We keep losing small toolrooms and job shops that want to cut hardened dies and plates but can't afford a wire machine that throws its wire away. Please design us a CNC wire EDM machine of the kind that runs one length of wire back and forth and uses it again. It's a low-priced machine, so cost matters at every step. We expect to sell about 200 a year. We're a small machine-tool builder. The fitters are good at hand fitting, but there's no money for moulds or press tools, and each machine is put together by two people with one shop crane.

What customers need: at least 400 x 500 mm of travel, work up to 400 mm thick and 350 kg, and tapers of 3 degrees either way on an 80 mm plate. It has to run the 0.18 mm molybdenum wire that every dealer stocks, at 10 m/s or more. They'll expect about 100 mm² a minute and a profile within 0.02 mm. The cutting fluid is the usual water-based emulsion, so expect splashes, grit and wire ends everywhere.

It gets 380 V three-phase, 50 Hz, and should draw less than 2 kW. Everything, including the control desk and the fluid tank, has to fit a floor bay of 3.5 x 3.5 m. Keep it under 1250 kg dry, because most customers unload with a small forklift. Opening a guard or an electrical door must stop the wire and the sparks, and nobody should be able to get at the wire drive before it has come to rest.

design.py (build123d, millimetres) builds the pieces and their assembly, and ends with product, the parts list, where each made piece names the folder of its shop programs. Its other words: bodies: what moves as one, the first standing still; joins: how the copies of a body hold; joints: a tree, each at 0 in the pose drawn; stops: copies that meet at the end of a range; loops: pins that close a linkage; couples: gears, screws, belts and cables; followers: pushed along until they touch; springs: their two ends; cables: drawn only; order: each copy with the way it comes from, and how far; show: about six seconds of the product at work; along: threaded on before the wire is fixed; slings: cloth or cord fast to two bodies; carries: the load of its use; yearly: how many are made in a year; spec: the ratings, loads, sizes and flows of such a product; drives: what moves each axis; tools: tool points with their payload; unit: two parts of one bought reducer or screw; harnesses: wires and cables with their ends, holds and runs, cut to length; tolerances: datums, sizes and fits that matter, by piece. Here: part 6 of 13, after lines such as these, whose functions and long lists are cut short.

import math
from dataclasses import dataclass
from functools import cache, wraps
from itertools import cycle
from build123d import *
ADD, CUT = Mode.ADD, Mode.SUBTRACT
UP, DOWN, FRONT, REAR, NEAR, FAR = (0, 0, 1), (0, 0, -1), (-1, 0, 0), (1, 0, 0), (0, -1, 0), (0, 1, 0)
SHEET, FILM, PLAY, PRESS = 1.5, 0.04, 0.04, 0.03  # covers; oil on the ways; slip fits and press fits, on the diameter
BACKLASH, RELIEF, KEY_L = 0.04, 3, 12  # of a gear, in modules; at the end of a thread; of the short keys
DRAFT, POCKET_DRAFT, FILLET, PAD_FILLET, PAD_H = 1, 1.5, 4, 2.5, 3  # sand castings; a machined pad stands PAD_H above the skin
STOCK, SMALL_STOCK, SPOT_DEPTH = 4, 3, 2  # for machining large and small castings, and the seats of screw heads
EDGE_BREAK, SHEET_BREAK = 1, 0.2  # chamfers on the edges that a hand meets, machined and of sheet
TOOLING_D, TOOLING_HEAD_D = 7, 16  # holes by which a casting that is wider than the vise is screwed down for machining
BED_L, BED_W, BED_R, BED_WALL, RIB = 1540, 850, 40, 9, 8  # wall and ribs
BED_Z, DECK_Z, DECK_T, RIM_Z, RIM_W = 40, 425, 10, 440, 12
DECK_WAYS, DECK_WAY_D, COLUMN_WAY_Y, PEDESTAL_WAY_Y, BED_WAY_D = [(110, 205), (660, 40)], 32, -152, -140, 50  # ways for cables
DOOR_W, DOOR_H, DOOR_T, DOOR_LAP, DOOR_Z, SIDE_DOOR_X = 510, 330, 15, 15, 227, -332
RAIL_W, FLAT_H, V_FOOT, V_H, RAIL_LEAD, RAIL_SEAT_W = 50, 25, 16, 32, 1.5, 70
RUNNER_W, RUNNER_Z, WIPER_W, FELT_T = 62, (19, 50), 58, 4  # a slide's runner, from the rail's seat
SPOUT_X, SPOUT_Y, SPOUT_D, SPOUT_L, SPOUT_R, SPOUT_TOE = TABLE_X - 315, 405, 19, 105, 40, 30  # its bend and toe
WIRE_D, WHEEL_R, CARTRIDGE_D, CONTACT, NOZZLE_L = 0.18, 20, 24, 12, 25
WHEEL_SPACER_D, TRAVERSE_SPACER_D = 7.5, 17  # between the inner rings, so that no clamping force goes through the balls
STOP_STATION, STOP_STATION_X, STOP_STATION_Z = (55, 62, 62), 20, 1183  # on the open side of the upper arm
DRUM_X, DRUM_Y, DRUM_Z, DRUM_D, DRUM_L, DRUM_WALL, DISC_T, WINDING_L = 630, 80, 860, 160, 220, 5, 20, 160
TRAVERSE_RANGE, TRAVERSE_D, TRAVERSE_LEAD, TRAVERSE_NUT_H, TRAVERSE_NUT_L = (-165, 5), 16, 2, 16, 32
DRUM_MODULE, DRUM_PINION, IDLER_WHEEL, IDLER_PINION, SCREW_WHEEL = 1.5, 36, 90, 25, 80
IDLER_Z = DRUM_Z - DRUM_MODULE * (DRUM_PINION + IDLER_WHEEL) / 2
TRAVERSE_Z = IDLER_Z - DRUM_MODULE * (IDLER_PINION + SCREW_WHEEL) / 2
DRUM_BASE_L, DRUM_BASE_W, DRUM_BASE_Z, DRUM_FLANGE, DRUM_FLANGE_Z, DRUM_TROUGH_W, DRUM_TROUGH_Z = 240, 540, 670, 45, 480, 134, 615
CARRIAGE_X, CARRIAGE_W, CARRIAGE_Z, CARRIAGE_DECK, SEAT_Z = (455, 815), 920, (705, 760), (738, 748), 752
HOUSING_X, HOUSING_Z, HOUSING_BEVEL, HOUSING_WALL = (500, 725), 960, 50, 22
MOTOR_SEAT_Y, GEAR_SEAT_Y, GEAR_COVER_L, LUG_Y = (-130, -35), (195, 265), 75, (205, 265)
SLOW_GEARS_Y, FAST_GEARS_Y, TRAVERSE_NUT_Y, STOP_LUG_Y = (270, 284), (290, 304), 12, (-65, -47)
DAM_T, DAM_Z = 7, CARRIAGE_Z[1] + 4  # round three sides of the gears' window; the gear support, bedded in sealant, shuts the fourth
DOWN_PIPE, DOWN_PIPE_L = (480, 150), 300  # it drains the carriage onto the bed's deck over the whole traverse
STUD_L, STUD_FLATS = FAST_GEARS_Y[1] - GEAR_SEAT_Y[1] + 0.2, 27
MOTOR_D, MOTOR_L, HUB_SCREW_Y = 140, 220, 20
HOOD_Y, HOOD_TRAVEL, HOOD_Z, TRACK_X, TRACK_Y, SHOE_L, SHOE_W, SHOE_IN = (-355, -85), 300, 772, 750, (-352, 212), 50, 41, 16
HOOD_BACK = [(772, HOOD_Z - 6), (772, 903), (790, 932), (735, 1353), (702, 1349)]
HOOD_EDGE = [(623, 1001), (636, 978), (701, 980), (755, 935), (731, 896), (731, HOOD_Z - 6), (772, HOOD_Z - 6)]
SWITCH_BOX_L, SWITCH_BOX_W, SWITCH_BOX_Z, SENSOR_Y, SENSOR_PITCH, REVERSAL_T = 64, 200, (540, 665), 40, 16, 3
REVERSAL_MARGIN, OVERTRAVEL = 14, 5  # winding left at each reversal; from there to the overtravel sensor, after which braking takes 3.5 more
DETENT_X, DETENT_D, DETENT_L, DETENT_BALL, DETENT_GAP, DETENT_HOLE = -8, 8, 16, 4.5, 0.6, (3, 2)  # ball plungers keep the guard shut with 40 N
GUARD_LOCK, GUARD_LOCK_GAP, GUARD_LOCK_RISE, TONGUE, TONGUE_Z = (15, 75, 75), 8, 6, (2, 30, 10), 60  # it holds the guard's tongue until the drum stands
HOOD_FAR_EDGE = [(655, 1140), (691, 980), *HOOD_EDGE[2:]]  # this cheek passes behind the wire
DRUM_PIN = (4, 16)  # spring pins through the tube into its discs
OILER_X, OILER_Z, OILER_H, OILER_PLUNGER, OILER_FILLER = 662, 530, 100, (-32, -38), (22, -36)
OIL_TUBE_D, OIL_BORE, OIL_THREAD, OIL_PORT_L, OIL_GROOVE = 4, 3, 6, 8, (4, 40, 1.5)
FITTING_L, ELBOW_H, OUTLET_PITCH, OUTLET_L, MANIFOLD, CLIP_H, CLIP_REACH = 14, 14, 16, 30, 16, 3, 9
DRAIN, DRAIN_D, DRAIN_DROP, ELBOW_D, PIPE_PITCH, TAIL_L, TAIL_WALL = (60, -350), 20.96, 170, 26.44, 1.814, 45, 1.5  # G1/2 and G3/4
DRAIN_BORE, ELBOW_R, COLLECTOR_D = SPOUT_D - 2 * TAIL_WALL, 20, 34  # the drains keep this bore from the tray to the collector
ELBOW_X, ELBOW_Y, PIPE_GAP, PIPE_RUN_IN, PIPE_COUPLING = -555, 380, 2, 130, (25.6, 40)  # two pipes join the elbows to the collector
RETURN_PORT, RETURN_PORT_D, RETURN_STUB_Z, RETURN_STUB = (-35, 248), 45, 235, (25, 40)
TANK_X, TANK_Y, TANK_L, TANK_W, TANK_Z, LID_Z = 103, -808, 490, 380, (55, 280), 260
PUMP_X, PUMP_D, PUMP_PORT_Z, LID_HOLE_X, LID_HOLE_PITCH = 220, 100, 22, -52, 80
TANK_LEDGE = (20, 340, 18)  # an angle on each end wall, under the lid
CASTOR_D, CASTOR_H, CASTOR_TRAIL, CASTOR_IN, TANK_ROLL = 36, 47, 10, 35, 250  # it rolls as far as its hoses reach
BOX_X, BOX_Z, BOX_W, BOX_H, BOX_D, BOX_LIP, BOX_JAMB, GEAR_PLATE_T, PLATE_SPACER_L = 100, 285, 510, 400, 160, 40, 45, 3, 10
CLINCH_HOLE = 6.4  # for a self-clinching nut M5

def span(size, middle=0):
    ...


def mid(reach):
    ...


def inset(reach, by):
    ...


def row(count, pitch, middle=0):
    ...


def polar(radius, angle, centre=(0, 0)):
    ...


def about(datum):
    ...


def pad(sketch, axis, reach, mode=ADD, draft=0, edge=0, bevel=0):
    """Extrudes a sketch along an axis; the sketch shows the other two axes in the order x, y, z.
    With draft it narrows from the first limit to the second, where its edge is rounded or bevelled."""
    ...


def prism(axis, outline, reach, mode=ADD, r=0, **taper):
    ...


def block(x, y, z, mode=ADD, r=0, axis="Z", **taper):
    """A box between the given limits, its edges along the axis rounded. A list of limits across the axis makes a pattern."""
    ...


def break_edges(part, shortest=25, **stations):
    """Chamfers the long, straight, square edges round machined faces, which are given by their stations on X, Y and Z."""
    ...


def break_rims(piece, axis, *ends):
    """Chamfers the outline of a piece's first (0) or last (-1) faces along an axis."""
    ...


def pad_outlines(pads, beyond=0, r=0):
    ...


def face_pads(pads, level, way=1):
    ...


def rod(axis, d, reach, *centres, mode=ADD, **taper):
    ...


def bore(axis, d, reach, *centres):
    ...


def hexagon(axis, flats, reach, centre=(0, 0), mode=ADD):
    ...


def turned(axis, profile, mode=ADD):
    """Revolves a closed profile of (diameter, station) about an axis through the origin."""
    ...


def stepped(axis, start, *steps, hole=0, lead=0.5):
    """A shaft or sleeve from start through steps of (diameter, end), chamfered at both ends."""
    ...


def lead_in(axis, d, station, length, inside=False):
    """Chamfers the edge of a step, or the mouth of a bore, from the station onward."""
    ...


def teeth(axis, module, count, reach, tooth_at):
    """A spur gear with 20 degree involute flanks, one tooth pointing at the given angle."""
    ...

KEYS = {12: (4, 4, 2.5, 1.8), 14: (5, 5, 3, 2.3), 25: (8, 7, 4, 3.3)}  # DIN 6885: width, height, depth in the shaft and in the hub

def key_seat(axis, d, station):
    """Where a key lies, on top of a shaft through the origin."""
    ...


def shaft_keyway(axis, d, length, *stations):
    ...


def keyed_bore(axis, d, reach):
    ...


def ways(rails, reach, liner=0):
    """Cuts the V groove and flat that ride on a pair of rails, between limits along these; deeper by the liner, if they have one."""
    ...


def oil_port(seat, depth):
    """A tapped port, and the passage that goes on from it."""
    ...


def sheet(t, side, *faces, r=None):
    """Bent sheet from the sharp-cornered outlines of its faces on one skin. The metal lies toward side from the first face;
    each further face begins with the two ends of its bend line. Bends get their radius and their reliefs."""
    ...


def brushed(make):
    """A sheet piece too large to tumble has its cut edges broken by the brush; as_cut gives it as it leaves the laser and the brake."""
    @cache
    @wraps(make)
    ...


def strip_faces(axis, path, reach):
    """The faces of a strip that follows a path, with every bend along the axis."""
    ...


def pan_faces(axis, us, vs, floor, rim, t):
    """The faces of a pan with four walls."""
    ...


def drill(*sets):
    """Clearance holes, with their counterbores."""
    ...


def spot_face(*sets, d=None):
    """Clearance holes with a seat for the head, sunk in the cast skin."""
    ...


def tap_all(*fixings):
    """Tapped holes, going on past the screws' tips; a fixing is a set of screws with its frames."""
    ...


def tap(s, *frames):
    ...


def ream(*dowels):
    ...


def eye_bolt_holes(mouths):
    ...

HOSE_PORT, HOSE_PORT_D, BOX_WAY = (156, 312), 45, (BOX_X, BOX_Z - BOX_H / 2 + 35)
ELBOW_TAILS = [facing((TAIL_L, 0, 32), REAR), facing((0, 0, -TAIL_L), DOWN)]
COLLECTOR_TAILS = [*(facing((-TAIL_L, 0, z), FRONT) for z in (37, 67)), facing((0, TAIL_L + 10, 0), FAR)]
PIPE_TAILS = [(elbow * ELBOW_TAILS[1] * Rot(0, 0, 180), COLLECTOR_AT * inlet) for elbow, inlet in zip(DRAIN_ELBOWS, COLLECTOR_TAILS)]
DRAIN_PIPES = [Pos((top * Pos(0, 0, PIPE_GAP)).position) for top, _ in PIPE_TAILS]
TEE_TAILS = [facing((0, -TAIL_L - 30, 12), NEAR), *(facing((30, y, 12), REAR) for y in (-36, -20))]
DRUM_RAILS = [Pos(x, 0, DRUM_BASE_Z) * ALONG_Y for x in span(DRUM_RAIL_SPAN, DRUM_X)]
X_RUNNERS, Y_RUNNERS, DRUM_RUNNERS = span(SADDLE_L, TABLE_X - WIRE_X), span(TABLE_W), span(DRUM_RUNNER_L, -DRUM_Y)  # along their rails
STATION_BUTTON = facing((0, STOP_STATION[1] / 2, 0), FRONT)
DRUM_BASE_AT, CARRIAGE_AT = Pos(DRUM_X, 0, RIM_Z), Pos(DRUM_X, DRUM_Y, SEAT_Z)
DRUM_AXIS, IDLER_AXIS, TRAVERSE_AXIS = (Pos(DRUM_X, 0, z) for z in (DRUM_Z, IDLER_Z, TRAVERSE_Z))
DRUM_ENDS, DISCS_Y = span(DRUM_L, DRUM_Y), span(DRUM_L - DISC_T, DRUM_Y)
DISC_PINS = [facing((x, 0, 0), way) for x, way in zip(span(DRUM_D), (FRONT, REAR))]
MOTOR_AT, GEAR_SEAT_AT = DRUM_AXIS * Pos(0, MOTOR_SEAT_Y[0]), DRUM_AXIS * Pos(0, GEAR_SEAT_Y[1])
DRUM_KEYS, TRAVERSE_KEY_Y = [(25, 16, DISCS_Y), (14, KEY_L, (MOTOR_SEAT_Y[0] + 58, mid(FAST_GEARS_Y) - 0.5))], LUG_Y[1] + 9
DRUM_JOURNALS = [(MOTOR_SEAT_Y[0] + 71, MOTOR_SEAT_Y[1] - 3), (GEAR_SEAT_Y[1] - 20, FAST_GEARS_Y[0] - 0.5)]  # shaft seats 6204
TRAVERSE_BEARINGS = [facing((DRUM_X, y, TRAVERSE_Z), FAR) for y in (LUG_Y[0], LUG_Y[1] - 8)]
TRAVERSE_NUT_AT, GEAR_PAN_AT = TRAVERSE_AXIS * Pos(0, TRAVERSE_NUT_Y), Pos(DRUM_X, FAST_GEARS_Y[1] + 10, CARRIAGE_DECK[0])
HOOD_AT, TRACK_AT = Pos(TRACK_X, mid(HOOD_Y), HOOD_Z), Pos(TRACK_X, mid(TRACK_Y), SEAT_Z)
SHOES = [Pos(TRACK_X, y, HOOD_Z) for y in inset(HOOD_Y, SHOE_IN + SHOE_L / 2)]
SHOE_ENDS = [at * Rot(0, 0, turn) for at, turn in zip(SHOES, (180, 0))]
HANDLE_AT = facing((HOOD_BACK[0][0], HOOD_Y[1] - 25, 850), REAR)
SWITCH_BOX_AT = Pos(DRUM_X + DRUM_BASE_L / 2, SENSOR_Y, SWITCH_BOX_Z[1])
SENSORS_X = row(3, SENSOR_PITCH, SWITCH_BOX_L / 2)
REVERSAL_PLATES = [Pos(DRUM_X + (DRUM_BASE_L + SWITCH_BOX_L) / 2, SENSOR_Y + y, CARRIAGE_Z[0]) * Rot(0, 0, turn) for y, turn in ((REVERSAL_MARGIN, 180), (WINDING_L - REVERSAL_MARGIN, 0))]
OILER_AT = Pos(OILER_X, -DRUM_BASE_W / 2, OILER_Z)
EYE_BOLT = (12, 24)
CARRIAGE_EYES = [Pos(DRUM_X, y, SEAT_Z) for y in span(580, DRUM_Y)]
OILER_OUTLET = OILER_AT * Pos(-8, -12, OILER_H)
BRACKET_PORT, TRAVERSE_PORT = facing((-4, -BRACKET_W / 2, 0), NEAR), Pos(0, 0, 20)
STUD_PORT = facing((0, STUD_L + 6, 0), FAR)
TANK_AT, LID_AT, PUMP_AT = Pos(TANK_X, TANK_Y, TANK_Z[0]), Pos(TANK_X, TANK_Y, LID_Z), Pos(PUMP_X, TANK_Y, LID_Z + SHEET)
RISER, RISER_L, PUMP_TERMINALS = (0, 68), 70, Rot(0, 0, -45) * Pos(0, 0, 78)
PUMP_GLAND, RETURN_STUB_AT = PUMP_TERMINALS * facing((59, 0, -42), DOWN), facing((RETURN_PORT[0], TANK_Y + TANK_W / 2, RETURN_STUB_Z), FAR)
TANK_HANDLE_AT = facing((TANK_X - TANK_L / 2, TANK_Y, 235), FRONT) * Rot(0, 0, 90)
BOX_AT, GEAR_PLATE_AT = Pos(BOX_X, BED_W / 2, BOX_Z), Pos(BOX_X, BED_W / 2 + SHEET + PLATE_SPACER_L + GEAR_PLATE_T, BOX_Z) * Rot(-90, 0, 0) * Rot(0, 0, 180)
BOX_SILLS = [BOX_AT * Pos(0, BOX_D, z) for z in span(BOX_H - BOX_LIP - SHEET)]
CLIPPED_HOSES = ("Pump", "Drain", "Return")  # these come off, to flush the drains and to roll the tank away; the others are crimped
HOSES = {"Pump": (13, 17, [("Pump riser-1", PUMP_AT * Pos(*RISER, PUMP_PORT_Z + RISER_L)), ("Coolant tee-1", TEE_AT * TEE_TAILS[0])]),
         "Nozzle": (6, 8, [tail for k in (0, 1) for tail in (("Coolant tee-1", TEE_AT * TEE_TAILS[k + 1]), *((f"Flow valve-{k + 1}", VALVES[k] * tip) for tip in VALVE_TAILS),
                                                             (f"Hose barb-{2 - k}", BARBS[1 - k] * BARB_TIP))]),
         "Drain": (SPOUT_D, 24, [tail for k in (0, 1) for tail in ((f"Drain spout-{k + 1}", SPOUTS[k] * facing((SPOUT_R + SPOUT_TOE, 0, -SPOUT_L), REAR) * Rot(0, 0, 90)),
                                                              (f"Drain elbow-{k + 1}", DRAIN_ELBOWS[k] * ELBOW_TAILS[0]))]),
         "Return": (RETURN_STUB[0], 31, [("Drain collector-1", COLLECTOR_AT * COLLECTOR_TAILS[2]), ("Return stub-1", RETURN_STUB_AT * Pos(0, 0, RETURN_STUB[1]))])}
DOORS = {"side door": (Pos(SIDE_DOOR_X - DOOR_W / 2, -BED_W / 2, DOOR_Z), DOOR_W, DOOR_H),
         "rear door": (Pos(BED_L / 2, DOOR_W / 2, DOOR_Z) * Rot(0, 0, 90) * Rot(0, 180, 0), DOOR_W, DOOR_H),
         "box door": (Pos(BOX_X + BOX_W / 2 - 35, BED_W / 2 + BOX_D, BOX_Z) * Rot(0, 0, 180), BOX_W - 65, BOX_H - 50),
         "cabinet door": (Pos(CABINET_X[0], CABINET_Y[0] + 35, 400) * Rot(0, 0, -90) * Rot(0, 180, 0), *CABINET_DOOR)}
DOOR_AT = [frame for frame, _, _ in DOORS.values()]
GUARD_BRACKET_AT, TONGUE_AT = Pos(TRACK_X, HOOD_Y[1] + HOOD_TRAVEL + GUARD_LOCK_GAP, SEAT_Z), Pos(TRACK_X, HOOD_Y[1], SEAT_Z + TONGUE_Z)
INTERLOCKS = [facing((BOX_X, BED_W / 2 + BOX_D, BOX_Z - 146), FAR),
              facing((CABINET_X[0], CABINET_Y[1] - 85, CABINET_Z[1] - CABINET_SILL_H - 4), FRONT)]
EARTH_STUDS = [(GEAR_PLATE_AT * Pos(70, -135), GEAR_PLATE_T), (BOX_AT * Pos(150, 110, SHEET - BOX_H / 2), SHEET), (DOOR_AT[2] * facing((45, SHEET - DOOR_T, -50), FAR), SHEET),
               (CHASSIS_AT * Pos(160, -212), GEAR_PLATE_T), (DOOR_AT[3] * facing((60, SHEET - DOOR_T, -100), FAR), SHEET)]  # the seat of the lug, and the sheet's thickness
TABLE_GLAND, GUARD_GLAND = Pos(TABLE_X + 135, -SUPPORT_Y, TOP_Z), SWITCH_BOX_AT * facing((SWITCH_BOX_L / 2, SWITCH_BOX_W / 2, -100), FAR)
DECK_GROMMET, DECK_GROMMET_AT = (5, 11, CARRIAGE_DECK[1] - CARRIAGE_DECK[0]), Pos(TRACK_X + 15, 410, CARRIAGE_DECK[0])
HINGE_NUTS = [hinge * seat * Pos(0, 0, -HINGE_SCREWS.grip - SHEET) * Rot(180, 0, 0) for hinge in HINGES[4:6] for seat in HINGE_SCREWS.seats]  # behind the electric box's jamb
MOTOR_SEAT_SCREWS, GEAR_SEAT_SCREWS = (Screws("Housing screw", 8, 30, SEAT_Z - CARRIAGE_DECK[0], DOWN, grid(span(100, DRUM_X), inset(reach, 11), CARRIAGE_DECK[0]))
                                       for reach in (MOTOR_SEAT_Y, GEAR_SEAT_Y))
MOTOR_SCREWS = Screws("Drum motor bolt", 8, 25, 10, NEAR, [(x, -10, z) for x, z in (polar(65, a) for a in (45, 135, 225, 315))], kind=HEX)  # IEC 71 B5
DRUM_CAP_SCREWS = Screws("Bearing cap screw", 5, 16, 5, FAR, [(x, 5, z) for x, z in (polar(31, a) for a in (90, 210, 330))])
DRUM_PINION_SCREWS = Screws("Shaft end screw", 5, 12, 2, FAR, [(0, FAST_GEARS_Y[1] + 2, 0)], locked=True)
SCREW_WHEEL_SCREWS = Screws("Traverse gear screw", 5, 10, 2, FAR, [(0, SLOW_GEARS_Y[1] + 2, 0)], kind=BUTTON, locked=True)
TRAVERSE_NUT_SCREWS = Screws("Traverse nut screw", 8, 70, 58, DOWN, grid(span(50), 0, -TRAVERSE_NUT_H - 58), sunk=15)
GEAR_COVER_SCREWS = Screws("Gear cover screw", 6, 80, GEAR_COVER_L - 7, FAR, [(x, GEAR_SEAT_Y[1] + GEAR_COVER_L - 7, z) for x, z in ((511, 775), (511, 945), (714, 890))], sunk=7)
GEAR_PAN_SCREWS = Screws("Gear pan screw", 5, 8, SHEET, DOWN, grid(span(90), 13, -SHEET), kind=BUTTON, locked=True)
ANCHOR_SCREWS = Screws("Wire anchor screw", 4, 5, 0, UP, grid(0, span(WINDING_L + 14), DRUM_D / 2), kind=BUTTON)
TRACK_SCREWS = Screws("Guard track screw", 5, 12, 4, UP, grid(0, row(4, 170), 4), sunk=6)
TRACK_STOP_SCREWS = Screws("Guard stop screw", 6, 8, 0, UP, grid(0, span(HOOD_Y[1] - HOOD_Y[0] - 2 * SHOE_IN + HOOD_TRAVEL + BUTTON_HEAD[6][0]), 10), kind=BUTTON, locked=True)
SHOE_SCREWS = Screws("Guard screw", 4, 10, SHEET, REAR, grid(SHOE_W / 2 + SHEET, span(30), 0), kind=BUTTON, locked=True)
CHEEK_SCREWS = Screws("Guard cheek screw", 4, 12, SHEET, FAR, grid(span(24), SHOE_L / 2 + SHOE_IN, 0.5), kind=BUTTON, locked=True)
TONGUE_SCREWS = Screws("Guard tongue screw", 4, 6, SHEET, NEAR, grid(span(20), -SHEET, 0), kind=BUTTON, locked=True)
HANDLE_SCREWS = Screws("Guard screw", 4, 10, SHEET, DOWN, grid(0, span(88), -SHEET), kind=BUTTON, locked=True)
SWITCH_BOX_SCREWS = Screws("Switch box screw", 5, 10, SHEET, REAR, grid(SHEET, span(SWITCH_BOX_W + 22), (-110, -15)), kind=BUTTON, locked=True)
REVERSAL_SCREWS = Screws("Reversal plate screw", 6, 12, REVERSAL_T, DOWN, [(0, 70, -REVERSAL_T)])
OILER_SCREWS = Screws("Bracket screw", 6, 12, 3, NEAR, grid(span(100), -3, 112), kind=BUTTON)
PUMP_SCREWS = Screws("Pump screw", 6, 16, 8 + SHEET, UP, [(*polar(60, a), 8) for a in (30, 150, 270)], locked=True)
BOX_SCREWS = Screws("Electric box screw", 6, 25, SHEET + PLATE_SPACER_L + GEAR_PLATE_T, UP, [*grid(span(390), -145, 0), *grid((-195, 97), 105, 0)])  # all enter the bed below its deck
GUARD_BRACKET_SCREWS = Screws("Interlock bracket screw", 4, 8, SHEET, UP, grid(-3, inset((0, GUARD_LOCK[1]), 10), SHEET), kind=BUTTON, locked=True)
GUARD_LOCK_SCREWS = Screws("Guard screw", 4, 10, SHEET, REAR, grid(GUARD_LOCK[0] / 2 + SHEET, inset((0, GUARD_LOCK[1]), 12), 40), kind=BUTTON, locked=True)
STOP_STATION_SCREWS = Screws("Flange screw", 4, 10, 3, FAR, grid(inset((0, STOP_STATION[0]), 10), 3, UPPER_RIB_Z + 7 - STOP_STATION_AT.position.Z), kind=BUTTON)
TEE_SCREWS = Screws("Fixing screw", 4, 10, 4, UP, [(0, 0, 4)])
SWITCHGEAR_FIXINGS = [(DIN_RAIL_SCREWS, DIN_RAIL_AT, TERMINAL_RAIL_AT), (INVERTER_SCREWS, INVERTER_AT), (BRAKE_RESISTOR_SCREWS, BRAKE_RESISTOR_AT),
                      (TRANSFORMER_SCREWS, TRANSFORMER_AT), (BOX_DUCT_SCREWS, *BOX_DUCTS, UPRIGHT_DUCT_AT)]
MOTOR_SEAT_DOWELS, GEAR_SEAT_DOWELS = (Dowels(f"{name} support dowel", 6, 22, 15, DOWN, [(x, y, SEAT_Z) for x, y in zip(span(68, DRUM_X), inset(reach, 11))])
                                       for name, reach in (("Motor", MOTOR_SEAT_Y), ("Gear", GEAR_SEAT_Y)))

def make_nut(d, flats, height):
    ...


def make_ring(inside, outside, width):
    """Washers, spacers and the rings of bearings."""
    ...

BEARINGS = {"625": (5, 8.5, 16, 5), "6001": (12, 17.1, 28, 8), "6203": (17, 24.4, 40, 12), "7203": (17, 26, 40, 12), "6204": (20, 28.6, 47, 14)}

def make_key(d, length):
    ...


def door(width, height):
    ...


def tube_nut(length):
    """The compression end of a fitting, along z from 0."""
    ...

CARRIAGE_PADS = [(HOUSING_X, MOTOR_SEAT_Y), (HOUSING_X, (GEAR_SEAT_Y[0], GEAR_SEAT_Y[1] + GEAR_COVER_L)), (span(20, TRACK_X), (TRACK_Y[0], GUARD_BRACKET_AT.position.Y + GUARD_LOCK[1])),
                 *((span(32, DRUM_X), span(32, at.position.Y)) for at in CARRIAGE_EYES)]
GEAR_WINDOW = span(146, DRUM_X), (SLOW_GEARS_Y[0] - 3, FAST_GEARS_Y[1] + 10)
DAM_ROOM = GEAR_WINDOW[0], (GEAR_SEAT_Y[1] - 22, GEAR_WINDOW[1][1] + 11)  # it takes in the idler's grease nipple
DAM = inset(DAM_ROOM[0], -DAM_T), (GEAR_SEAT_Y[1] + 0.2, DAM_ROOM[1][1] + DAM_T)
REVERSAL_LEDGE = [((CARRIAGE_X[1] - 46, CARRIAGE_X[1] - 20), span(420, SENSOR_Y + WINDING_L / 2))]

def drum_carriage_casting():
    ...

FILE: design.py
def make_drum_carriage():
    under = CARRIAGE_DECK[0]
    beyond = lambda reach: [span(10, at) for at in inset(reach, -5)]
    with BuildPart() as carriage, about(CARRIAGE_AT):
        add(drum_carriage_casting())
        pad(pad_outlines(CARRIAGE_PADS, 2) - pad_outlines([DAM]), "Z", (SEAT_Z, DAM_Z), CUT)
        face_pads(REVERSAL_LEDGE, CARRIAGE_Z[0], -1)
        ways(DRUM_RAILS, DRUM_RUNNERS)
        break_edges(CARRIAGE_AT * carriage.part, shortest=OIL_GROOVE[1], Z=[DRUM_BASE_Z + z for z in (RUNNER_Z[0], FLAT_H + FILM)])
        # The ends of both lugs
        block(span(50, DRUM_X), beyond(LUG_Y) + beyond(STOP_LUG_Y), (DRUM_TROUGH_Z, under - 6), CUT)
        # Window for the gears
        block(*GEAR_WINDOW, (under - 10, DAM_Z), CUT, r=8)
        block(*DAM_ROOM, (SEAT_Z, DAM_Z), CUT, r=8)
        bore("Z", DRAIN_D, CARRIAGE_DECK, DOWN_PIPE)  # G1/2 port
        bore("Y", 23, LUG_Y, (DRUM_X, TRAVERSE_Z))
        with Locations(*TRAVERSE_BEARINGS):
            bore("Z", 28, (0, 8))  # housing seats 6001
        bore("Y", 28, inset(STOP_LUG_Y, -2 * STOCK), (DRUM_X, TRAVERSE_Z))  # the boring bar's way to the near seat
        with Locations(DECK_GROMMET_AT):
            bore("Z", DECK_GROMMET[1], (0, DECK_GROMMET[2]))
        eye_bolt_holes(CARRIAGE_EYES)
        with Locations(*CARRIAGE_EYES):
            rod("Z", EYE_BOLT[0] + 2 * EDGE_BREAK, (0, -EDGE_BREAK), mode=CUT, draft=45)
        spot_face(MOTOR_SEAT_SCREWS, GEAR_SEAT_SCREWS)
        tap_all((TRACK_SCREWS, TRACK_AT), (GUARD_BRACKET_SCREWS, GUARD_BRACKET_AT), (GEAR_PAN_SCREWS, GEAR_PAN_AT), (REVERSAL_SCREWS, *REVERSAL_PLATES))
        ream(MOTOR_SEAT_DOWELS, GEAR_SEAT_DOWELS)
    return carriage.part


def housing_outline(wall=0, floor=0):
    (front, back), top, bevel = inset(HOUSING_X, wall), HOUSING_Z - wall, HOUSING_BEVEL - 0.6 * wall
    return [(front, SEAT_Z + floor), (back, SEAT_Z + floor), (back, top - bevel), (back - bevel, top), (front, top)]


def drum_support(face, back):
    """A hollow pedestal with a wall at each end, open below. It narrows from the face that is machined to its back."""
    inward = math.copysign(1, back - face)
    prism("Y", housing_outline(0, -STOCK - 1), (face - inward * SMALL_STOCK, back), r=5, draft=DRAFT, edge=2)
    prism("Y", housing_outline(RIB, -30), (face + inward * HOUSING_WALL, back - inward * HOUSING_WALL), CUT, r=8, draft=DRAFT, edge=FILLET)


MOTOR_TOOLING, GEAR_TOOLING = ([polar(radius, a, (DRUM_X, DRUM_Z)) for a in (30, 150, 270)] for radius in (34, 55))


@cache
def motor_support_casting():
    near, far = inset(MOTOR_SEAT_Y, -SMALL_STOCK)
    with BuildPart() as support:
        drum_support(*MOTOR_SEAT_Y)
        with Locations(DRUM_AXIS):
            bore("Y", 96 - 2 * STOCK, (near, mid(MOTOR_SEAT_Y)))
            bore("Y", 47 - 2 * STOCK, (near, far))
    return support.part


@cache
def gear_support_casting():
    with BuildPart() as support:
        drum_support(*reversed(GEAR_SEAT_Y))
        with Locations(DRUM_AXIS):
            bore("Y", 40 - 2 * STOCK, inset(GEAR_SEAT_Y, -SMALL_STOCK))
    return support.part


def seat_support(reach, screws, dowels):
    block(CARRIAGE_X, reach, (SEAT_Z, HOUSING_Z + STOCK), Mode.INTERSECT)
    tap(screws)
    ream(dowels)


def make_motor_support():
    near, far = MOTOR_SEAT_Y
    with BuildPart() as support, about(MOTOR_AT):
        add(motor_support_casting())
        seat_support(MOTOR_SEAT_Y, MOTOR_SEAT_SCREWS, MOTOR_SEAT_DOWELS)
        break_rims(support, Axis.Y, 0)
        with Locations(DRUM_AXIS):
            bore("Y", 110, (near, near + 4))  # IEC 71 B5 bell
            bore("Y", 96, (near, near + HOUSING_WALL))
            bore("Y", 47, (far - HOUSING_WALL, far))  # housing seat 6204, floating
        bore("Y", TOOLING_D, (far - HOUSING_WALL, far), *MOTOR_TOOLING)
        tap(MOTOR_SCREWS, MOTOR_AT)
    return support.part


def make_gear_support():
    near, far = GEAR_SEAT_Y
    with BuildPart() as support, about(GEAR_SEAT_AT):
        add(gear_support_casting())
        seat_support(GEAR_SEAT_Y, GEAR_SEAT_SCREWS, GEAR_SEAT_DOWELS)
        with Locations(DRUM_AXIS):
            bore("Y", 40, GEAR_SEAT_Y)
            bore("Y", 47, (far - 20, far))  # housing seat 6204, located
        bore("Y", 10, (far - HOUSING_WALL, far), (DRUM_X, IDLER_Z))
        bore("Y", TOOLING_D, GEAR_SEAT_Y, *GEAR_TOOLING)
        bore("Y", TOOLING_HEAD_D, (far - HOUSING_WALL, far), *GEAR_TOOLING)
        tap(DRUM_CAP_SCREWS, GEAR_SEAT_AT)
        tap(GEAR_COVER_SCREWS)
    return support.part


@cache
def gear_cover_casting():
    rim, face, screw_boss = GEAR_SEAT_Y[1] - SMALL_STOCK, GEAR_SEAT_Y[1] + GEAR_COVER_L, 13
    (front, open_end), (back, _), (_, knee), bevel_top, (_, top) = housing_outline(5, -30)
    low, high, side = (z for _, _, z in GEAR_COVER_SCREWS.places)
    room = [(front + screw_boss, open_end), (back, open_end), (back, side - 8), (back - screw_boss, side - 8), (back - screw_boss, knee + screw_boss), bevel_top,
            (front + screw_boss, top), (front + screw_boss, high - 8), (front, high - 8), (front, low + 8), (front + screw_boss, low + 8)]
    with BuildPart() as cover:
        prism("Y", housing_outline(0, 0.2), (rim, face), r=5, draft=DRAFT, edge=3)
        prism("Y", room, (rim, face - 5), CUT, r=5, draft=DRAFT, edge=3)
    return cover.part


def make_gear_cover():
    with BuildPart() as cover, about(GEAR_SEAT_AT):
        add(gear_cover_casting())
        block(CARRIAGE_X, GEAR_SEAT_Y, (SEAT_Z, HOUSING_Z), CUT)
        drill(GEAR_COVER_SCREWS)
    return cover.part


def make_gear_pan():
    """Guards the gears where they hang below the carriage"""
    across, heights = span(DRUM_TROUGH_W - 3), (DRUM_TROUGH_Z + 4 - CARRIAGE_DECK[0], -SHEET)
    end, bottom, right, top, left = pan_faces("Y", across, heights, 0, SLOW_GEARS_Y[0] - 8 - GEAR_PAN_AT.position.Y, SHEET)
    with BuildPart() as pan:
        sheet(SHEET, NEAR, end, bottom, right, left, [(x, 24 if y else 0, z) for x, y, z in top])
        drill(GEAR_PAN_SCREWS)
    return pan.part


def disc_pin_holes():
    with Locations(*DISC_PINS):
        bore("Z", DRUM_PIN[0], (-DRUM_PIN[1] - 2, 0))


def make_drum_tube():
    with BuildPart() as tube:
        stepped("Y", -DRUM_L / 2, (DRUM_D, DRUM_L / 2), hole=DRUM_D - 2 * DRUM_WALL)
        tap(ANCHOR_SCREWS)
        with Locations(*((0, y, 0) for y in span(DRUM_L - DISC_T))):
            disc_pin_holes()
    return tube.part


@cache
def make_drum_disc():
    """Insulates the drum from its shaft"""
    with BuildPart() as disc:
        stepped("Y", -DISC_T / 2, (DRUM_D - 2 * DRUM_WALL + 3 * PRESS, DISC_T / 2), lead=1)
        keyed_bore("Y", 25, span(DISC_T))
        for side in (-1, 1):
            lead_in("Y", 25, side * DISC_T / 2, -side * 0.5, inside=True)
        bore("Y", KEYS[25][0], span(DISC_T), (0, 25 / 2 + KEYS[25][3]))  # the keyway is milled
        disc_pin_holes()
    return disc.part


def make_drum_shaft():
    near, far = DRUM_JOURNALS
    with BuildPart() as shaft:
        stepped("Y", near[0] - 25, (14, near[0]), (20, near[1]), (25, DRUM_ENDS[0] + DISC_T), (30, DRUM_ENDS[1] - DISC_T), (25, far[0]), (20, far[1]), (14, FAST_GEARS_Y[1] - 0.5))
        for d, length, stations in DRUM_KEYS:
            shaft_keyway("Y", d, length, *stations)
        tap(DRUM_PINION_SCREWS)
    return shaft.part


def make_wire_winding():
    return make_ring(DRUM_D, DRUM_D + 2 * WIRE_D, WINDING_L)


def make_drum_bearing_cap():
    with BuildPart() as cap:
        stepped("Y", -6, (47 - PLAY, 0), (74, 5), hole=27)
        bore("Y", 40, (-6, -3))
        drill(DRUM_CAP_SCREWS)
    return cap.part


def make_drum_spacer():
    return make_ring(20.1, 26, FAST_GEARS_Y[0] - GEAR_SEAT_Y[1] + 6)


def drum_gear(count, faces, tooth_at, shaft):
    """Its origin lies in the face toward the drum."""
    teeth("Y", DRUM_MODULE, count, (0, faces[1] - faces[0]), tooth_at)
    keyed_bore("Y", shaft, (LUG_Y[1] - faces[0], faces[1] - faces[0]))


def make_drum_pinion():
    with BuildPart() as gear:
        drum_gear(DRUM_PINION, FAST_GEARS_Y, -90, 14)
    return gear.part


def make_idler_gear():
    with BuildPart() as gear:
        drum_gear(IDLER_WHEEL, FAST_GEARS_Y, 90 + 180 / IDLER_WHEEL, 25)
    return gear.part


def make_idler_pinion():
    """Bronze, running on the stud; its long hub carries the idler gear."""
    with BuildPart() as gear, about(Pos(0, SLOW_GEARS_Y[0])):
        teeth("Y", DRUM_MODULE, IDLER_PINION, SLOW_GEARS_Y, -90)
        stepped("Y", GEAR_SEAT_Y[1] + 0.2, (25, SLOW_GEARS_Y[1]), (30, FAST_GEARS_Y[0]), (25, FAST_GEARS_Y[1]))
        bore("Y", 14, (GEAR_SEAT_Y[1], FAST_GEARS_Y[1]))
        shaft_keyway("Y", 25, KEY_L, mid(FAST_GEARS_Y))
    return gear.part


def make_idler_stud():
    """It is screwed in with thread lock."""
    with BuildPart() as stud:
        stepped("Y", -16, (10, -RELIEF), (7.8, 0), (14 - PLAY, STUD_L), (32, STUD_L + 6))
        lead_in("Y", 14 - PLAY, 0, 0.5)
        block([span(10, x) for x in span(STUD_FLATS + 10)], (STUD_L + 2, STUD_L + 6), span(32), CUT)
        oil_port(STUD_PORT, STUD_L / 2 + 9)
        bore("Z", OIL_BORE - 0.5, (0, 7), (0, STUD_L / 2))
    return stud.part


def make_traverse_gear():
    with BuildPart() as gear:
        rod("Y", TRAVERSE_SPACER_D, (LUG_Y[1] - SLOW_GEARS_Y[0], 0))
        drum_gear(SCREW_WHEEL, SLOW_GEARS_Y, 90 + 180 / SCREW_WHEEL, 12)
    return gear.part


def make_traverse_screw():
    with BuildPart() as screw:
        stepped("Y", TRAVERSE_NUT_Y - TRAVERSE_NUT_L / 2 - 6, (TRAVERSE_D, LUG_Y[0]), (12, SLOW_GEARS_Y[1] - 0.5))
        shaft_keyway("Y", 12, KEY_L, TRAVERSE_KEY_Y)
        tap(SCREW_WHEEL_SCREWS)
    return screw.part


def make_traverse_spacer():
    return make_ring(12.1, TRAVERSE_SPACER_D, LUG_Y[1] - LUG_Y[0] - 2 * BEARINGS["6001"][3])


def make_traverse_nut():
    y = span(TRAVERSE_NUT_L)
    with BuildPart() as nut:
        block(span(70), y, (-TRAVERSE_NUT_H, 0))
        block(span(30), y, (0, TRAVERSE_PORT.position.Z))
        oil_port(TRAVERSE_PORT, TRAVERSE_PORT.position.Z)
        bore("Y", TRAVERSE_D, y)  # Tr16 x 2
        tap(TRAVERSE_NUT_SCREWS)
    return nut.part


def make_drum_motor():
    """IEC 71 B5; its origin lies in the flange's face, and its shaft points along y."""
    with BuildPart() as motor:
        turned("Y", [(14.1, -MOTOR_L), (MOTOR_D - 16, -MOTOR_L), (MOTOR_D, 10 - MOTOR_L), (MOTOR_D, -150), (116, -150), (116, -46), (100, -42), (100, -10), (160, -10), (160, 0),
                     (110 - PLAY, 0), (110 - PLAY, 3.5), (14.1, 3.5)])
        with Locations(*(Rot(0, angle, 0) for angle in range(0, 360, 15))):
            block(span(3), (-150, -48), (55, MOTOR_D / 2 - 2))  # fins
        block((-108, -50), (-135, -55), span(76), r=8, axis="X")  # terminal box
        rod("Y", 20, (-153, -135), (-88, 15))  # gland
        bore("Y", 112, (-MOTOR_L, 2 - MOTOR_L))
        bore("Y", 8, (-MOTOR_L, 8 - MOTOR_L), *(polar(12 * ring, 60 * k / ring) for ring in (1, 2, 3, 4) for k in range(6 * ring)))  # the cowl's grille
        drill(MOTOR_SCREWS)
    return motor.part


def make_drum_motor_shaft():
    with BuildPart() as shaft:
        stepped("Y", 6 - MOTOR_L, (14, 30))
        hexagon("Y", 8, (6 - MOTOR_L, 22 - MOTOR_L), mode=CUT)  # for the loose crank with which new wire is wound on
        add(key_seat("Y", 14, 17) * make_key(14, 20))
    return shaft.part


def claws(start, count, sweep_angle, reach):
    """Sectors of a jaw coupling about y."""
    with BuildSketch() as section:
        Circle(20)
        Circle(9, mode=CUT)
        with PolarLocations(0, count, start_angle=start):
            Polygon((0, 0), polar(30, -sweep_angle / 2), polar(30, sweep_angle / 2), align=None, mode=Mode.INTERSECT)
    pad(section.sketch, "Y", reach)


def make_coupling_hub(side):
    """Jaw hub 19, on the motor's side (-1) or the drum's (1) of the spider."""
    with BuildPart() as hub:
        rod("Y", 40, (8 * side, 33 * side))
        claws(30 * side, 3, 30, (8 * side, -6 * side))
        keyed_bore("Y", 14, (8 * side, 33 * side))
        bore("Z", 5, (-20, 0), (0, HUB_SCREW_Y * side))
    return hub.part


def make_coupling_spider():
    with BuildPart() as spider:
        claws(0, 6, 30, span(12))
        rod("Y", 17.8, span(16))
        with Locations(*(Rot(0, angle, 0) for angle in (0, 60, 120))):
            block(span(22), span(12), span(4))
    return spider.part


def make_guard_track():
    length = TRACK_Y[1] - TRACK_Y[0]
    with BuildPart() as track:
        block(span(14), span(length), (0, 5))
        block(span(24), span(length), (5, 10))
        break_rims(track, Axis.Z, -1)
        drill(TRACK_SCREWS)
        tap(TRACK_STOP_SCREWS)
        bore("Z", DETENT_HOLE[0], (10 - DETENT_HOLE[1], 10), *((DETENT_X, at.position.Y + HOOD_TRAVEL - mid(TRACK_Y)) for at in SHOES))
    return track.part


@cache
def make_guard_shoe():
    with BuildPart() as shoe:
        with Locations((0, 0, SEAT_Z - HOOD_Z)):
            block(span(SHOE_W), span(SHOE_L), (1, HOOD_Z - SEAT_Z + 7))
            block(span(SHOE_W), span(SHOE_L + 2 * (SHOE_IN - SHEET)), (HOOD_BACK[0][1] - SEAT_Z, HOOD_Z - SEAT_Z + 7))  # over the stop screw to the cheek
            block(span(14.4), span(SHOE_L), (0, 5), CUT)
            block(span(24.2), span(SHOE_L), (4.8, 10 + FILM), CUT)
        tap(SHOE_SCREWS)
        tap(CHEEK_SCREWS, Pos(), Rot(0, 0, 180))
        bore("Z", DETENT_D, (SEAT_Z - HOOD_Z + 10, 7), (DETENT_X, 0))
    return shoe.part


@cache
def make_ball_plunger():
    """Its origin lies under the ball, which the track presses in."""
    with BuildPart() as plunger:
        stepped("Z", DETENT_GAP, (DETENT_D, DETENT_GAP + DETENT_L))
        block(span(1.2), span(DETENT_D), span(3, DETENT_GAP + DETENT_L), CUT)
        with Locations((0, 0, DETENT_BALL / 2)):
            Sphere(DETENT_BALL / 2)
    return plunger.part


@brushed
def make_drum_guard():
    """Its cheeks are cut out to slide over the motor and the supports, and stand on the shoes."""
    (near, far), gap = HOOD_Y, SHEET + 0.2
    leg, knee, back, top = strip_faces("Y", HOOD_BACK, inset(HOOD_Y, gap))
    low, high = Vector(HOOD_BACK[2]), Vector(HOOD_BACK[3])
    along = (high - low).normalized()
    a, b, inward = low + along * 4, high - along * 7, Vector(-along.Y, along.X)
    at = lambda y, *points: [(p.X, y, p.Y) for p in map(Vector, points)]
    back = [*at(near + gap, low, a), *at(near, a, b), *at(near + gap, b, high), *at(far - gap, high, b), *at(far, b, a), *at(far - gap, a, low)]
    cheeks = [at(y, a, b, b + inward * 2 * SHEET, high + inward * 2 * SHEET, HOOD_BACK[4], *edge, HOOD_BACK[1], low + inward * 2 * SHEET, a + inward * 2 * SHEET)
              for y, edge in zip(HOOD_Y, (HOOD_EDGE, HOOD_FAR_EDGE))]
    with BuildPart() as guard, about(HOOD_AT):
        sheet(SHEET, (inward.X, 0, inward.Y), back, top, knee[::-1], leg[::-1], *cheeks)
        with Locations(*SHOE_ENDS):
            drill(CHEEK_SCREWS)
        with Locations(TONGUE_AT):
            drill(TONGUE_SCREWS)
        with Locations(*SHOES):
            drill(SHOE_SCREWS)
        with Locations(HANDLE_AT):
            drill(HANDLE_SCREWS)
    return guard.part


def make_interlock_bracket():
    wall = GUARD_LOCK[0] / 2 + SHEET
    with BuildPart() as bracket:
        sheet(SHEET, UP, *strip_faces("Y", [(-10, 0), (wall, 0), (wall, 52)], (0, GUARD_LOCK[1])))
        drill(GUARD_BRACKET_SCREWS, GUARD_LOCK_SCREWS)
    return bracket.part


def make_guard_lock():
    width, length, height = GUARD_LOCK
    with BuildPart() as lock:
        block(span(width), (0, length), (GUARD_LOCK_RISE, GUARD_LOCK_RISE + height), r=3, axis="X")
        block(span(TONGUE[0] + 2), (0, TONGUE[1] - GUARD_LOCK_GAP + 2), span(TONGUE[2] + 2, TONGUE_Z), CUT)
        tap(GUARD_LOCK_SCREWS)
    return lock.part


def make_guard_tongue():
    thickness, length, height = TONGUE
    with BuildPart() as tongue:
        block(span(30), (0, 5), span(14), r=3, axis="Y")
        block(span(thickness), (0, length), span(height), r=2, axis="X")
        block(span(thickness), span(5, length - 7), span(5), CUT)
        tap(TONGUE_SCREWS)
    return tongue.part


@cache
def make_bow_handle():
    with BuildPart() as handle:
        with BuildLine(Plane.YZ) as path:
            FilletPolyline((-44, 0), (-44, 28), (44, 28), (44, 0), radius=10)
        with BuildSketch(Plane((0, -44, 0))):
            Circle(4)
        sweep(path=path.line)
        tap(HANDLE_SCREWS)
    return handle.part

@brushed
def make_switch_box():
    """Carries the reversal and overtravel sensors and the drum's stop button."""
    z = (SWITCH_BOX_Z[0] - SWITCH_BOX_Z[1], 0)
    ears = [face for y in span(SWITCH_BOX_W) for face in strip_faces("Z", [(0, y), (0, y + math.copysign(20, y))], inset(z, SHEET + 0.2))]
    with BuildPart() as box:
        with Locations((SHEET, 0, 0)):
            sheet(SHEET, FRONT, *pan_faces("X", span(SWITCH_BOX_W), z, SWITCH_BOX_L - SHEET, 0, SHEET), *ears)
        bore("Z", 8.4, (-SHEET, 0), *((x, 0) for x in SENSORS_X))  # sensor bracket M8
        bore("Y", 22.5, (0, SWITCH_BOX_W / 2), (SWITCH_BOX_L / 2, -45))  # 22 hole
        with about(SWITCH_BOX_AT), Locations(GUARD_GLAND):
            bore("Z", 12.2, (-SHEET, 0))
        drill(SWITCH_BOX_SCREWS)
    return box.part


@cache
def make_proximity_sensor():
    with BuildPart() as sensor:
        stepped("Z", -15, (8, CARRIAGE_Z[0] - SWITCH_BOX_Z[1] - REVERSAL_T - 1.5))
    return sensor.part


@cache
def make_reversal_plate():
    """Its long finger covers a reversal sensor; if that fails, the short one covers the overtravel sensor in the middle."""
    with BuildPart() as plate:
        prism("Z", [(-8, OVERTRAVEL), (8, OVERTRAVEL), (8, 0), (23, 0), (23, 125), (-8, 125)], (-REVERSAL_T, 0), r=1.5)
        block(span(6.6), (25, 115), (-REVERSAL_T, 0), CUT, r=3.2)
    return plate.part


@cache
def make_stop_button_body():
    with BuildPart() as body:
        stepped("Z", -40, (22, 0), (40, 3), (28, 12))  # 22 device
        bore("Z", 14.1, (-6, 12))
    return body.part


@cache
def make_stop_button_head():
    with BuildPart() as head:
        turned("Z", [(0, -2), (14, -2), (14, 17), (38, 17), (38, 24), (28, 29), (0, 30)])
    return head.part


def make_stop_station():
    length, width, height = STOP_STATION
    with BuildPart() as station:
        block((0, length), (0, width), span(height), r=4, axis="X")
        block((0, length), (0, STOP_STATION_SCREWS.grip), (0, height / 2 + 13), r=4, axis="Y")
        with Locations(STATION_BUTTON):
            rod("Z", 28, (0, 12))
            bore("Z", 14.1, (-6, 12))
        drill(STOP_STATION_SCREWS)
    return station.part


def make_oiler():
    with BuildPart() as oiler:
        block(span(116), (-62, -8), (0, 88), r=10)
        block(span(124), (-66, 0), (88, OILER_H), r=6)
        block(span(124), (-3, 0), (60, 122))
        rod("Z", 22, (OILER_H, 112), OILER_PLUNGER)
        bore("Z", 8.1, (60, 112), OILER_PLUNGER)
        bore("Z", 36, (90, OILER_H), OILER_FILLER)
        with about(OILER_AT), Locations(OILER_OUTLET):
            tube_nut(FITTING_L)
        drill(OILER_SCREWS)
    return oiler.part


def make_oiler_plunger():
    with BuildPart() as plunger:
        rod("Z", 8, (60, 134))
        rod("X", 12, span(44), (0, 134))
    return plunger.part


def make_oiler_cap():
    with BuildPart() as cap:
        stepped("Z", -8, (36, 0), (50, 16), lead=2)
    return cap.part


# ---------------------------------------------------------------- coolant tank

TANK_H, SKID_T = TANK_Z[1] - TANK_Z[0], TANK_Z[0] - CASTOR_H


@brushed
def make_tank_shell():
    half = TANK_W / 2
    with BuildPart() as shell:
        sheet(SHEET, FAR, *strip_faces("X", [(-half, TANK_H), (-half, 0), (half, 0), (half, TANK_H)], span(TANK_L - 2 * SHEET)))
        with about(TANK_AT), Locations(RETURN_STUB_AT):
            bore("Z", RETURN_STUB[0] - 2 * TAIL_WALL, (-SHEET, 0))
    return shell.part


def make_return_stub():
    d, length = RETURN_STUB
    return make_ring(d - 2 * TAIL_WALL, d, length)


@brushed
def make_tank_rear():
    with BuildPart() as plate:
        block(span(SHEET), span(TANK_W), (0, TANK_H), r=3, axis="X")
    return plate.part


@brushed
def make_tank_front():
    with BuildPart() as plate:
        block(span(SHEET), span(TANK_W), (0, TANK_H), r=3, axis="X")
        with about(TANK_AT * Pos((SHEET - TANK_L) / 2)), Locations(TANK_HANDLE_AT):
            drill(HANDLE_SCREWS)
    return plate.part


@brushed
def make_tank_baffle():
    """A weir that holds the sludge back."""
    height = LID_Z - TANK_Z[0]
    with BuildPart() as baffle:
        block(span(SHEET), span(TANK_W - 2 * SHEET), (SHEET, height), r=2, axis="X")
        block(span(SHEET), span(TANK_W - 80), (height - 90, height + 20), CUT, r=10, axis="X")
    return baffle.part


def make_tank_screen():
    """Keeps slugs and wire ends out of the pump's bay."""
    with BuildPart() as screen:
        block(span(SHEET), span(TANK_W - 2 * SHEET), (SHEET, LID_Z - TANK_Z[0]), r=2, axis="X")
        block(span(SHEET), [span(2, y) for y in row(40, 8)], (50, 170), CUT, axis="X")
    return screen.part


@brushed
def make_tank_ledge():
    width, length, height = TANK_LEDGE
    with BuildPart() as ledge:
        sheet(SHEET, DOWN, *strip_faces("Y", [(width, 0), (0, 0), (0, -height)], span(length)))
    return ledge.part


@brushed
def make_tank_skid():
    with BuildPart() as skid:
        block(span(30), span(TANK_W - 30), (0, SKID_T))
        bore("Z", 8, (0, SKID_T), *((0, y) for y in span(TANK_W - 2 * CASTOR_IN)))
    return skid.part


@brushed
def make_tank_lid():
    with BuildPart() as lid:
        sheet(SHEET, UP, *pan_faces("Z", span(TANK_L - 2 * SHEET - 1), span(TANK_W - 2 * SHEET - 1), 0, TANK_Z[1] - LID_Z, SHEET))
        bore("Z", 30, (0, SHEET), *((LID_HOLE_X - TANK_X, y) for y in row(3, LID_HOLE_PITCH)))
        with about(LID_AT), Locations(PUMP_AT):
            bore("Z", 96, (-SHEET, 0))
            drill(PUMP_SCREWS)
    return lid.part


@cache
def make_castor_fork():
    with BuildPart() as fork:
        stepped("Z", -8, (30, 0), (8, 7.5))
        for y in ((-11, -8.2), (8.2, 11)):
            prism("Y", [(-10, -7), (10, -7), (16, -34), (4, -34)], y)
        rod("Y", 6, span(22), (CASTOR_TRAIL, CASTOR_D / 2 - CASTOR_H))
    return fork.part


@cache
def make_castor_wheel():
    with BuildPart() as wheel:
        stepped("Y", -8, (CASTOR_D, 8), hole=6.1, lead=2)
    return wheel.part


def make_pump():
    """Immersion pump; its origin lies under the flange."""
    with BuildPart() as pump:
        turned("Z", [(0, 122), (PUMP_D - 24, 122), (PUMP_D, 112), (PUMP_D, 22), (84, 16), (84, 8), (138, 8), (138, 0), (50, 0), (50, -120), (90, -126), (90, -155),
                     (30, -155), (30, -150), (76, -150), (76, -130), (12.1, -130), (12.1, 90), (0, 90)])
        with Locations(PUMP_TERMINALS):
            stepped("X", 30, (66, 68), lead=0)
        with Locations(PUMP_GLAND):
            hexagon("Z", 15, (-12, 0))
        block(span(30), (35, RISER[1] + 15), (0, PUMP_PORT_Z), r=8)
        bore("Z", 16.66, (8, PUMP_PORT_Z), RISER)  # G3/8 port
        drill(PUMP_SCREWS)
    return pump.part


def make_pump_terminal_cover():
    with BuildPart() as cover:
        stepped("X", 68, (66, 76), lead=2)
        stepped("X", 76, (9, 78.5))  # its slotted screw
        block((77.3, 78.5), span(1.2), span(9), CUT)
    return cover.part


def make_pump_impeller():
    with BuildPart() as impeller:
        stepped("Z", -135, (70, -132), (12, 89.9))
        with PolarLocations(22, 6), Locations((0, 0, -140)):
            Box(24, 2, 12)
    return impeller.part


def make_pump_riser():
    with BuildPart() as riser:
        stepped("Z", -11, (16.66, RISER_L - 25), (13, RISER_L), hole=10)
        hexagon("Z", 22, (0, 8))
        bore("Z", 10, (0, 8))
    return riser.part


def hose_tails(*tails):
    """Each as its tip, its diameter and its length back to the middle of the fitting."""
    for mode, wall in ((ADD, 0), (CUT, TAIL_WALL)):
        for tip, d, length in tails:
            with Locations(tip):
                rod("Z", d - 2 * min(wall, d / 6), (-length, 0), mode=mode)


def make_hose_sleeve(kind):
    """With the wall of the hose that it squeezes."""
    inside, outside, _ = HOSES[kind]
    with BuildPart() as sleeve:
        stepped("Z", -outside, (outside + 1.6, 0), hole=inside)
        if kind in CLIPPED_HOSES:
            rod("Y", 8, span(18), (outside / 2 + 4, -outside / 2))  # the clip's worm
    return sleeve.part


def make_coolant_tee():
    with BuildPart() as tee:
        block(span(22), (-48, -10), (0, 23), r=3)
        block(span(14), (-12, 7), (0, TEE_SCREWS.grip), r=3)
        hose_tails((TEE_TAILS[0], 13, TAIL_L + 16), *((tip, 6, 30) for tip in TEE_TAILS[1:]))
        drill(TEE_SCREWS)
    return tee.part


def make_down_pipe():
    return make_ring(DRAIN_BORE, DRAIN_D, DOWN_PIPE_L)


@cache
def make_drain_elbow():
    height = ELBOW_TAILS[0].position.Z
    with BuildPart() as elbow:
        stepped("Z", -DECK_T, (ELBOW_D, 2), lead=1)
        hexagon("Z", 32, (0, 7))
        with BuildLine(Plane.XZ) as path:
            FilletPolyline((0, -TAIL_L), (0, height), (TAIL_L, height), radius=ELBOW_R)
        for d, mode in ((SPOUT_D, ADD), (DRAIN_BORE, CUT)):
            with BuildSketch(Plane.XY.offset(-TAIL_L)):
                Circle(d / 2)
            sweep(path=path.line, mode=mode)
    return elbow.part


def drain_pipe_corners(k):
    """Down from the elbow and under the ribs to the collector; the far pipe crosses the bed, and runs in above the near one."""
    start, inlet = DRAIN_PIPES[k].position, PIPE_TAILS[k][1]
    level = [(inlet * Pos(0, 0, out)).position - start for out in ((PIPE_RUN_IN, PIPE_GAP) if k else (PIPE_GAP,))]
    return [Vector(), Vector(0, 0, level[0].Z), *level]


def make_drain_pipe(k):
    with BuildPart() as pipe:
        with BuildLine() as path:
            FilletPolyline(*drain_pipe_corners(k), radius=SPOUT_R)
        with BuildSketch():
            Circle(SPOUT_D / 2)
            Circle(DRAIN_BORE / 2, mode=CUT)
        sweep(path=path.line)
    return pipe.part


def make_pipe_coupling():
    """A wide clip, with the short hose that it squeezes onto a pipe and a tail."""
    d, length = PIPE_COUPLING
    with BuildPart() as coupling:
        stepped("Z", -length / 2, (d, length / 2), hole=SPOUT_D)
        rod("Y", 8, span(18), *((d / 2 + 3, z) for z in span(length / 2)))  # its worms
    return coupling.part


def make_drain_collector():
    """Takes what comes from the tray's two lines and from the deck."""
    shoulder = DRAIN_DROP - DECK_T - 8
    with BuildPart() as collector:
        stepped("Z", -18, (COLLECTOR_D, shoulder), (DRAIN_D, shoulder + 14), lead=1)
        hexagon("Z", 36, (-22, -17))
        hose_tails(*((tip, d, math.hypot(tip.position.X, tip.position.Y) - 5) for tip, d in zip(COLLECTOR_TAILS, (SPOUT_D, SPOUT_D, RETURN_STUB[0]))))
        bore("Z", COLLECTOR_D - 5, (-12, shoulder - 4))
        bore("Z", DRAIN_BORE, (0, DRAIN_DROP))
    return collector.part


# ---------------------------------------------------------------- electric box and control desk

@cache
def make_earth_nut():
    with BuildPart() as nut:
        add([make_nut(5, 8, 5), make_ring(5, 11.8, 1)])
    return nut.part


def stud_holes(*studs):
    for seat, t in studs:
        with Locations(seat):
            bore("Z", 5, (-t, 0))


def interlock_ear(at):
    with Locations(at):
        block(span(30), (-11, 24), (-SHEET, 0), r=4)
        bore("Z", 12.2, (-SHEET, 0))


@brushed
def make_electric_box():
    lips = [face for x, edge in zip(span(BOX_W), span(BOX_W - 2 * BOX_JAMB)) for face in strip_faces("Z", [(x, BOX_D), (edge, BOX_D)], span(BOX_H - 2 * SHEET - 0.4))]
    with BuildPart() as box:
        sheet(SHEET, FAR, *pan_faces("Y", span(BOX_W), span(BOX_H), 0, BOX_D, SHEET), *lips)
        with about(BOX_AT):
            bore("Y", BED_WAY_D, (BED_W / 2, BED_W / 2 + SHEET), BOX_WAY)
            stud_holes(EARTH_STUDS[1])
            with Locations(*HINGE_NUTS):
                bore("Z", CLINCH_HOLE, (-SHEET, 0))
            with Locations(GEAR_PLATE_AT):
                drill(BOX_SCREWS)
    return box.part


def make_clinch_nut():
    with BuildPart() as nut:
        rod("Z", 8.7, (0, 2))
        rod("Z", CLINCH_HOLE, (-0.9, 0))
        bore("Z", 5, (-0.9, 2))
    return nut.part


@brushed
def make_box_lintel():
    with BuildPart() as lintel:
        block(span(BOX_W - 2 * BOX_JAMB), (-SHEET, 0), span(BOX_LIP - SHEET))
    return lintel.part


@brushed
def make_box_sill():
    with BuildPart() as sill:
        add(make_box_lintel.as_cut())
        with about(BOX_SILLS[0]):
            interlock_ear(INTERLOCKS[0])
    return sill.part


@brushed
def make_box_door():
    with BuildPart() as panel:
        door(*DOORS["box door"][1:])
        with about(DOOR_AT[2]):
            stud_holes(EARTH_STUDS[2])
    return panel.part


def make_box_door_seal():
    """Foam strip 13.5 high, as the shut door squeezes it"""
    _, width, height = DOORS["box door"]
    with BuildPart() as seal:
        for by, mode in ((3, ADD), (11, CUT)):
            block(inset((0, width), by), (SHEET - DOOR_T, 0), inset(span(height), by), mode, axis="Y")
    return seal.part


@brushed
def make_mounting_plate():
    with BuildPart() as plate:
        block(span(410), span(310), (-GEAR_PLATE_T, 0), r=4)
        block(span(70), (-170, -130), (-GEAR_PLATE_T, 0), CUT, r=8)
        drill(BOX_SCREWS)
        with about(GEAR_PLATE_AT):
            tap_all(*SWITCHGEAR_FIXINGS)
            stud_holes(EARTH_STUDS[0])
    return plate.part
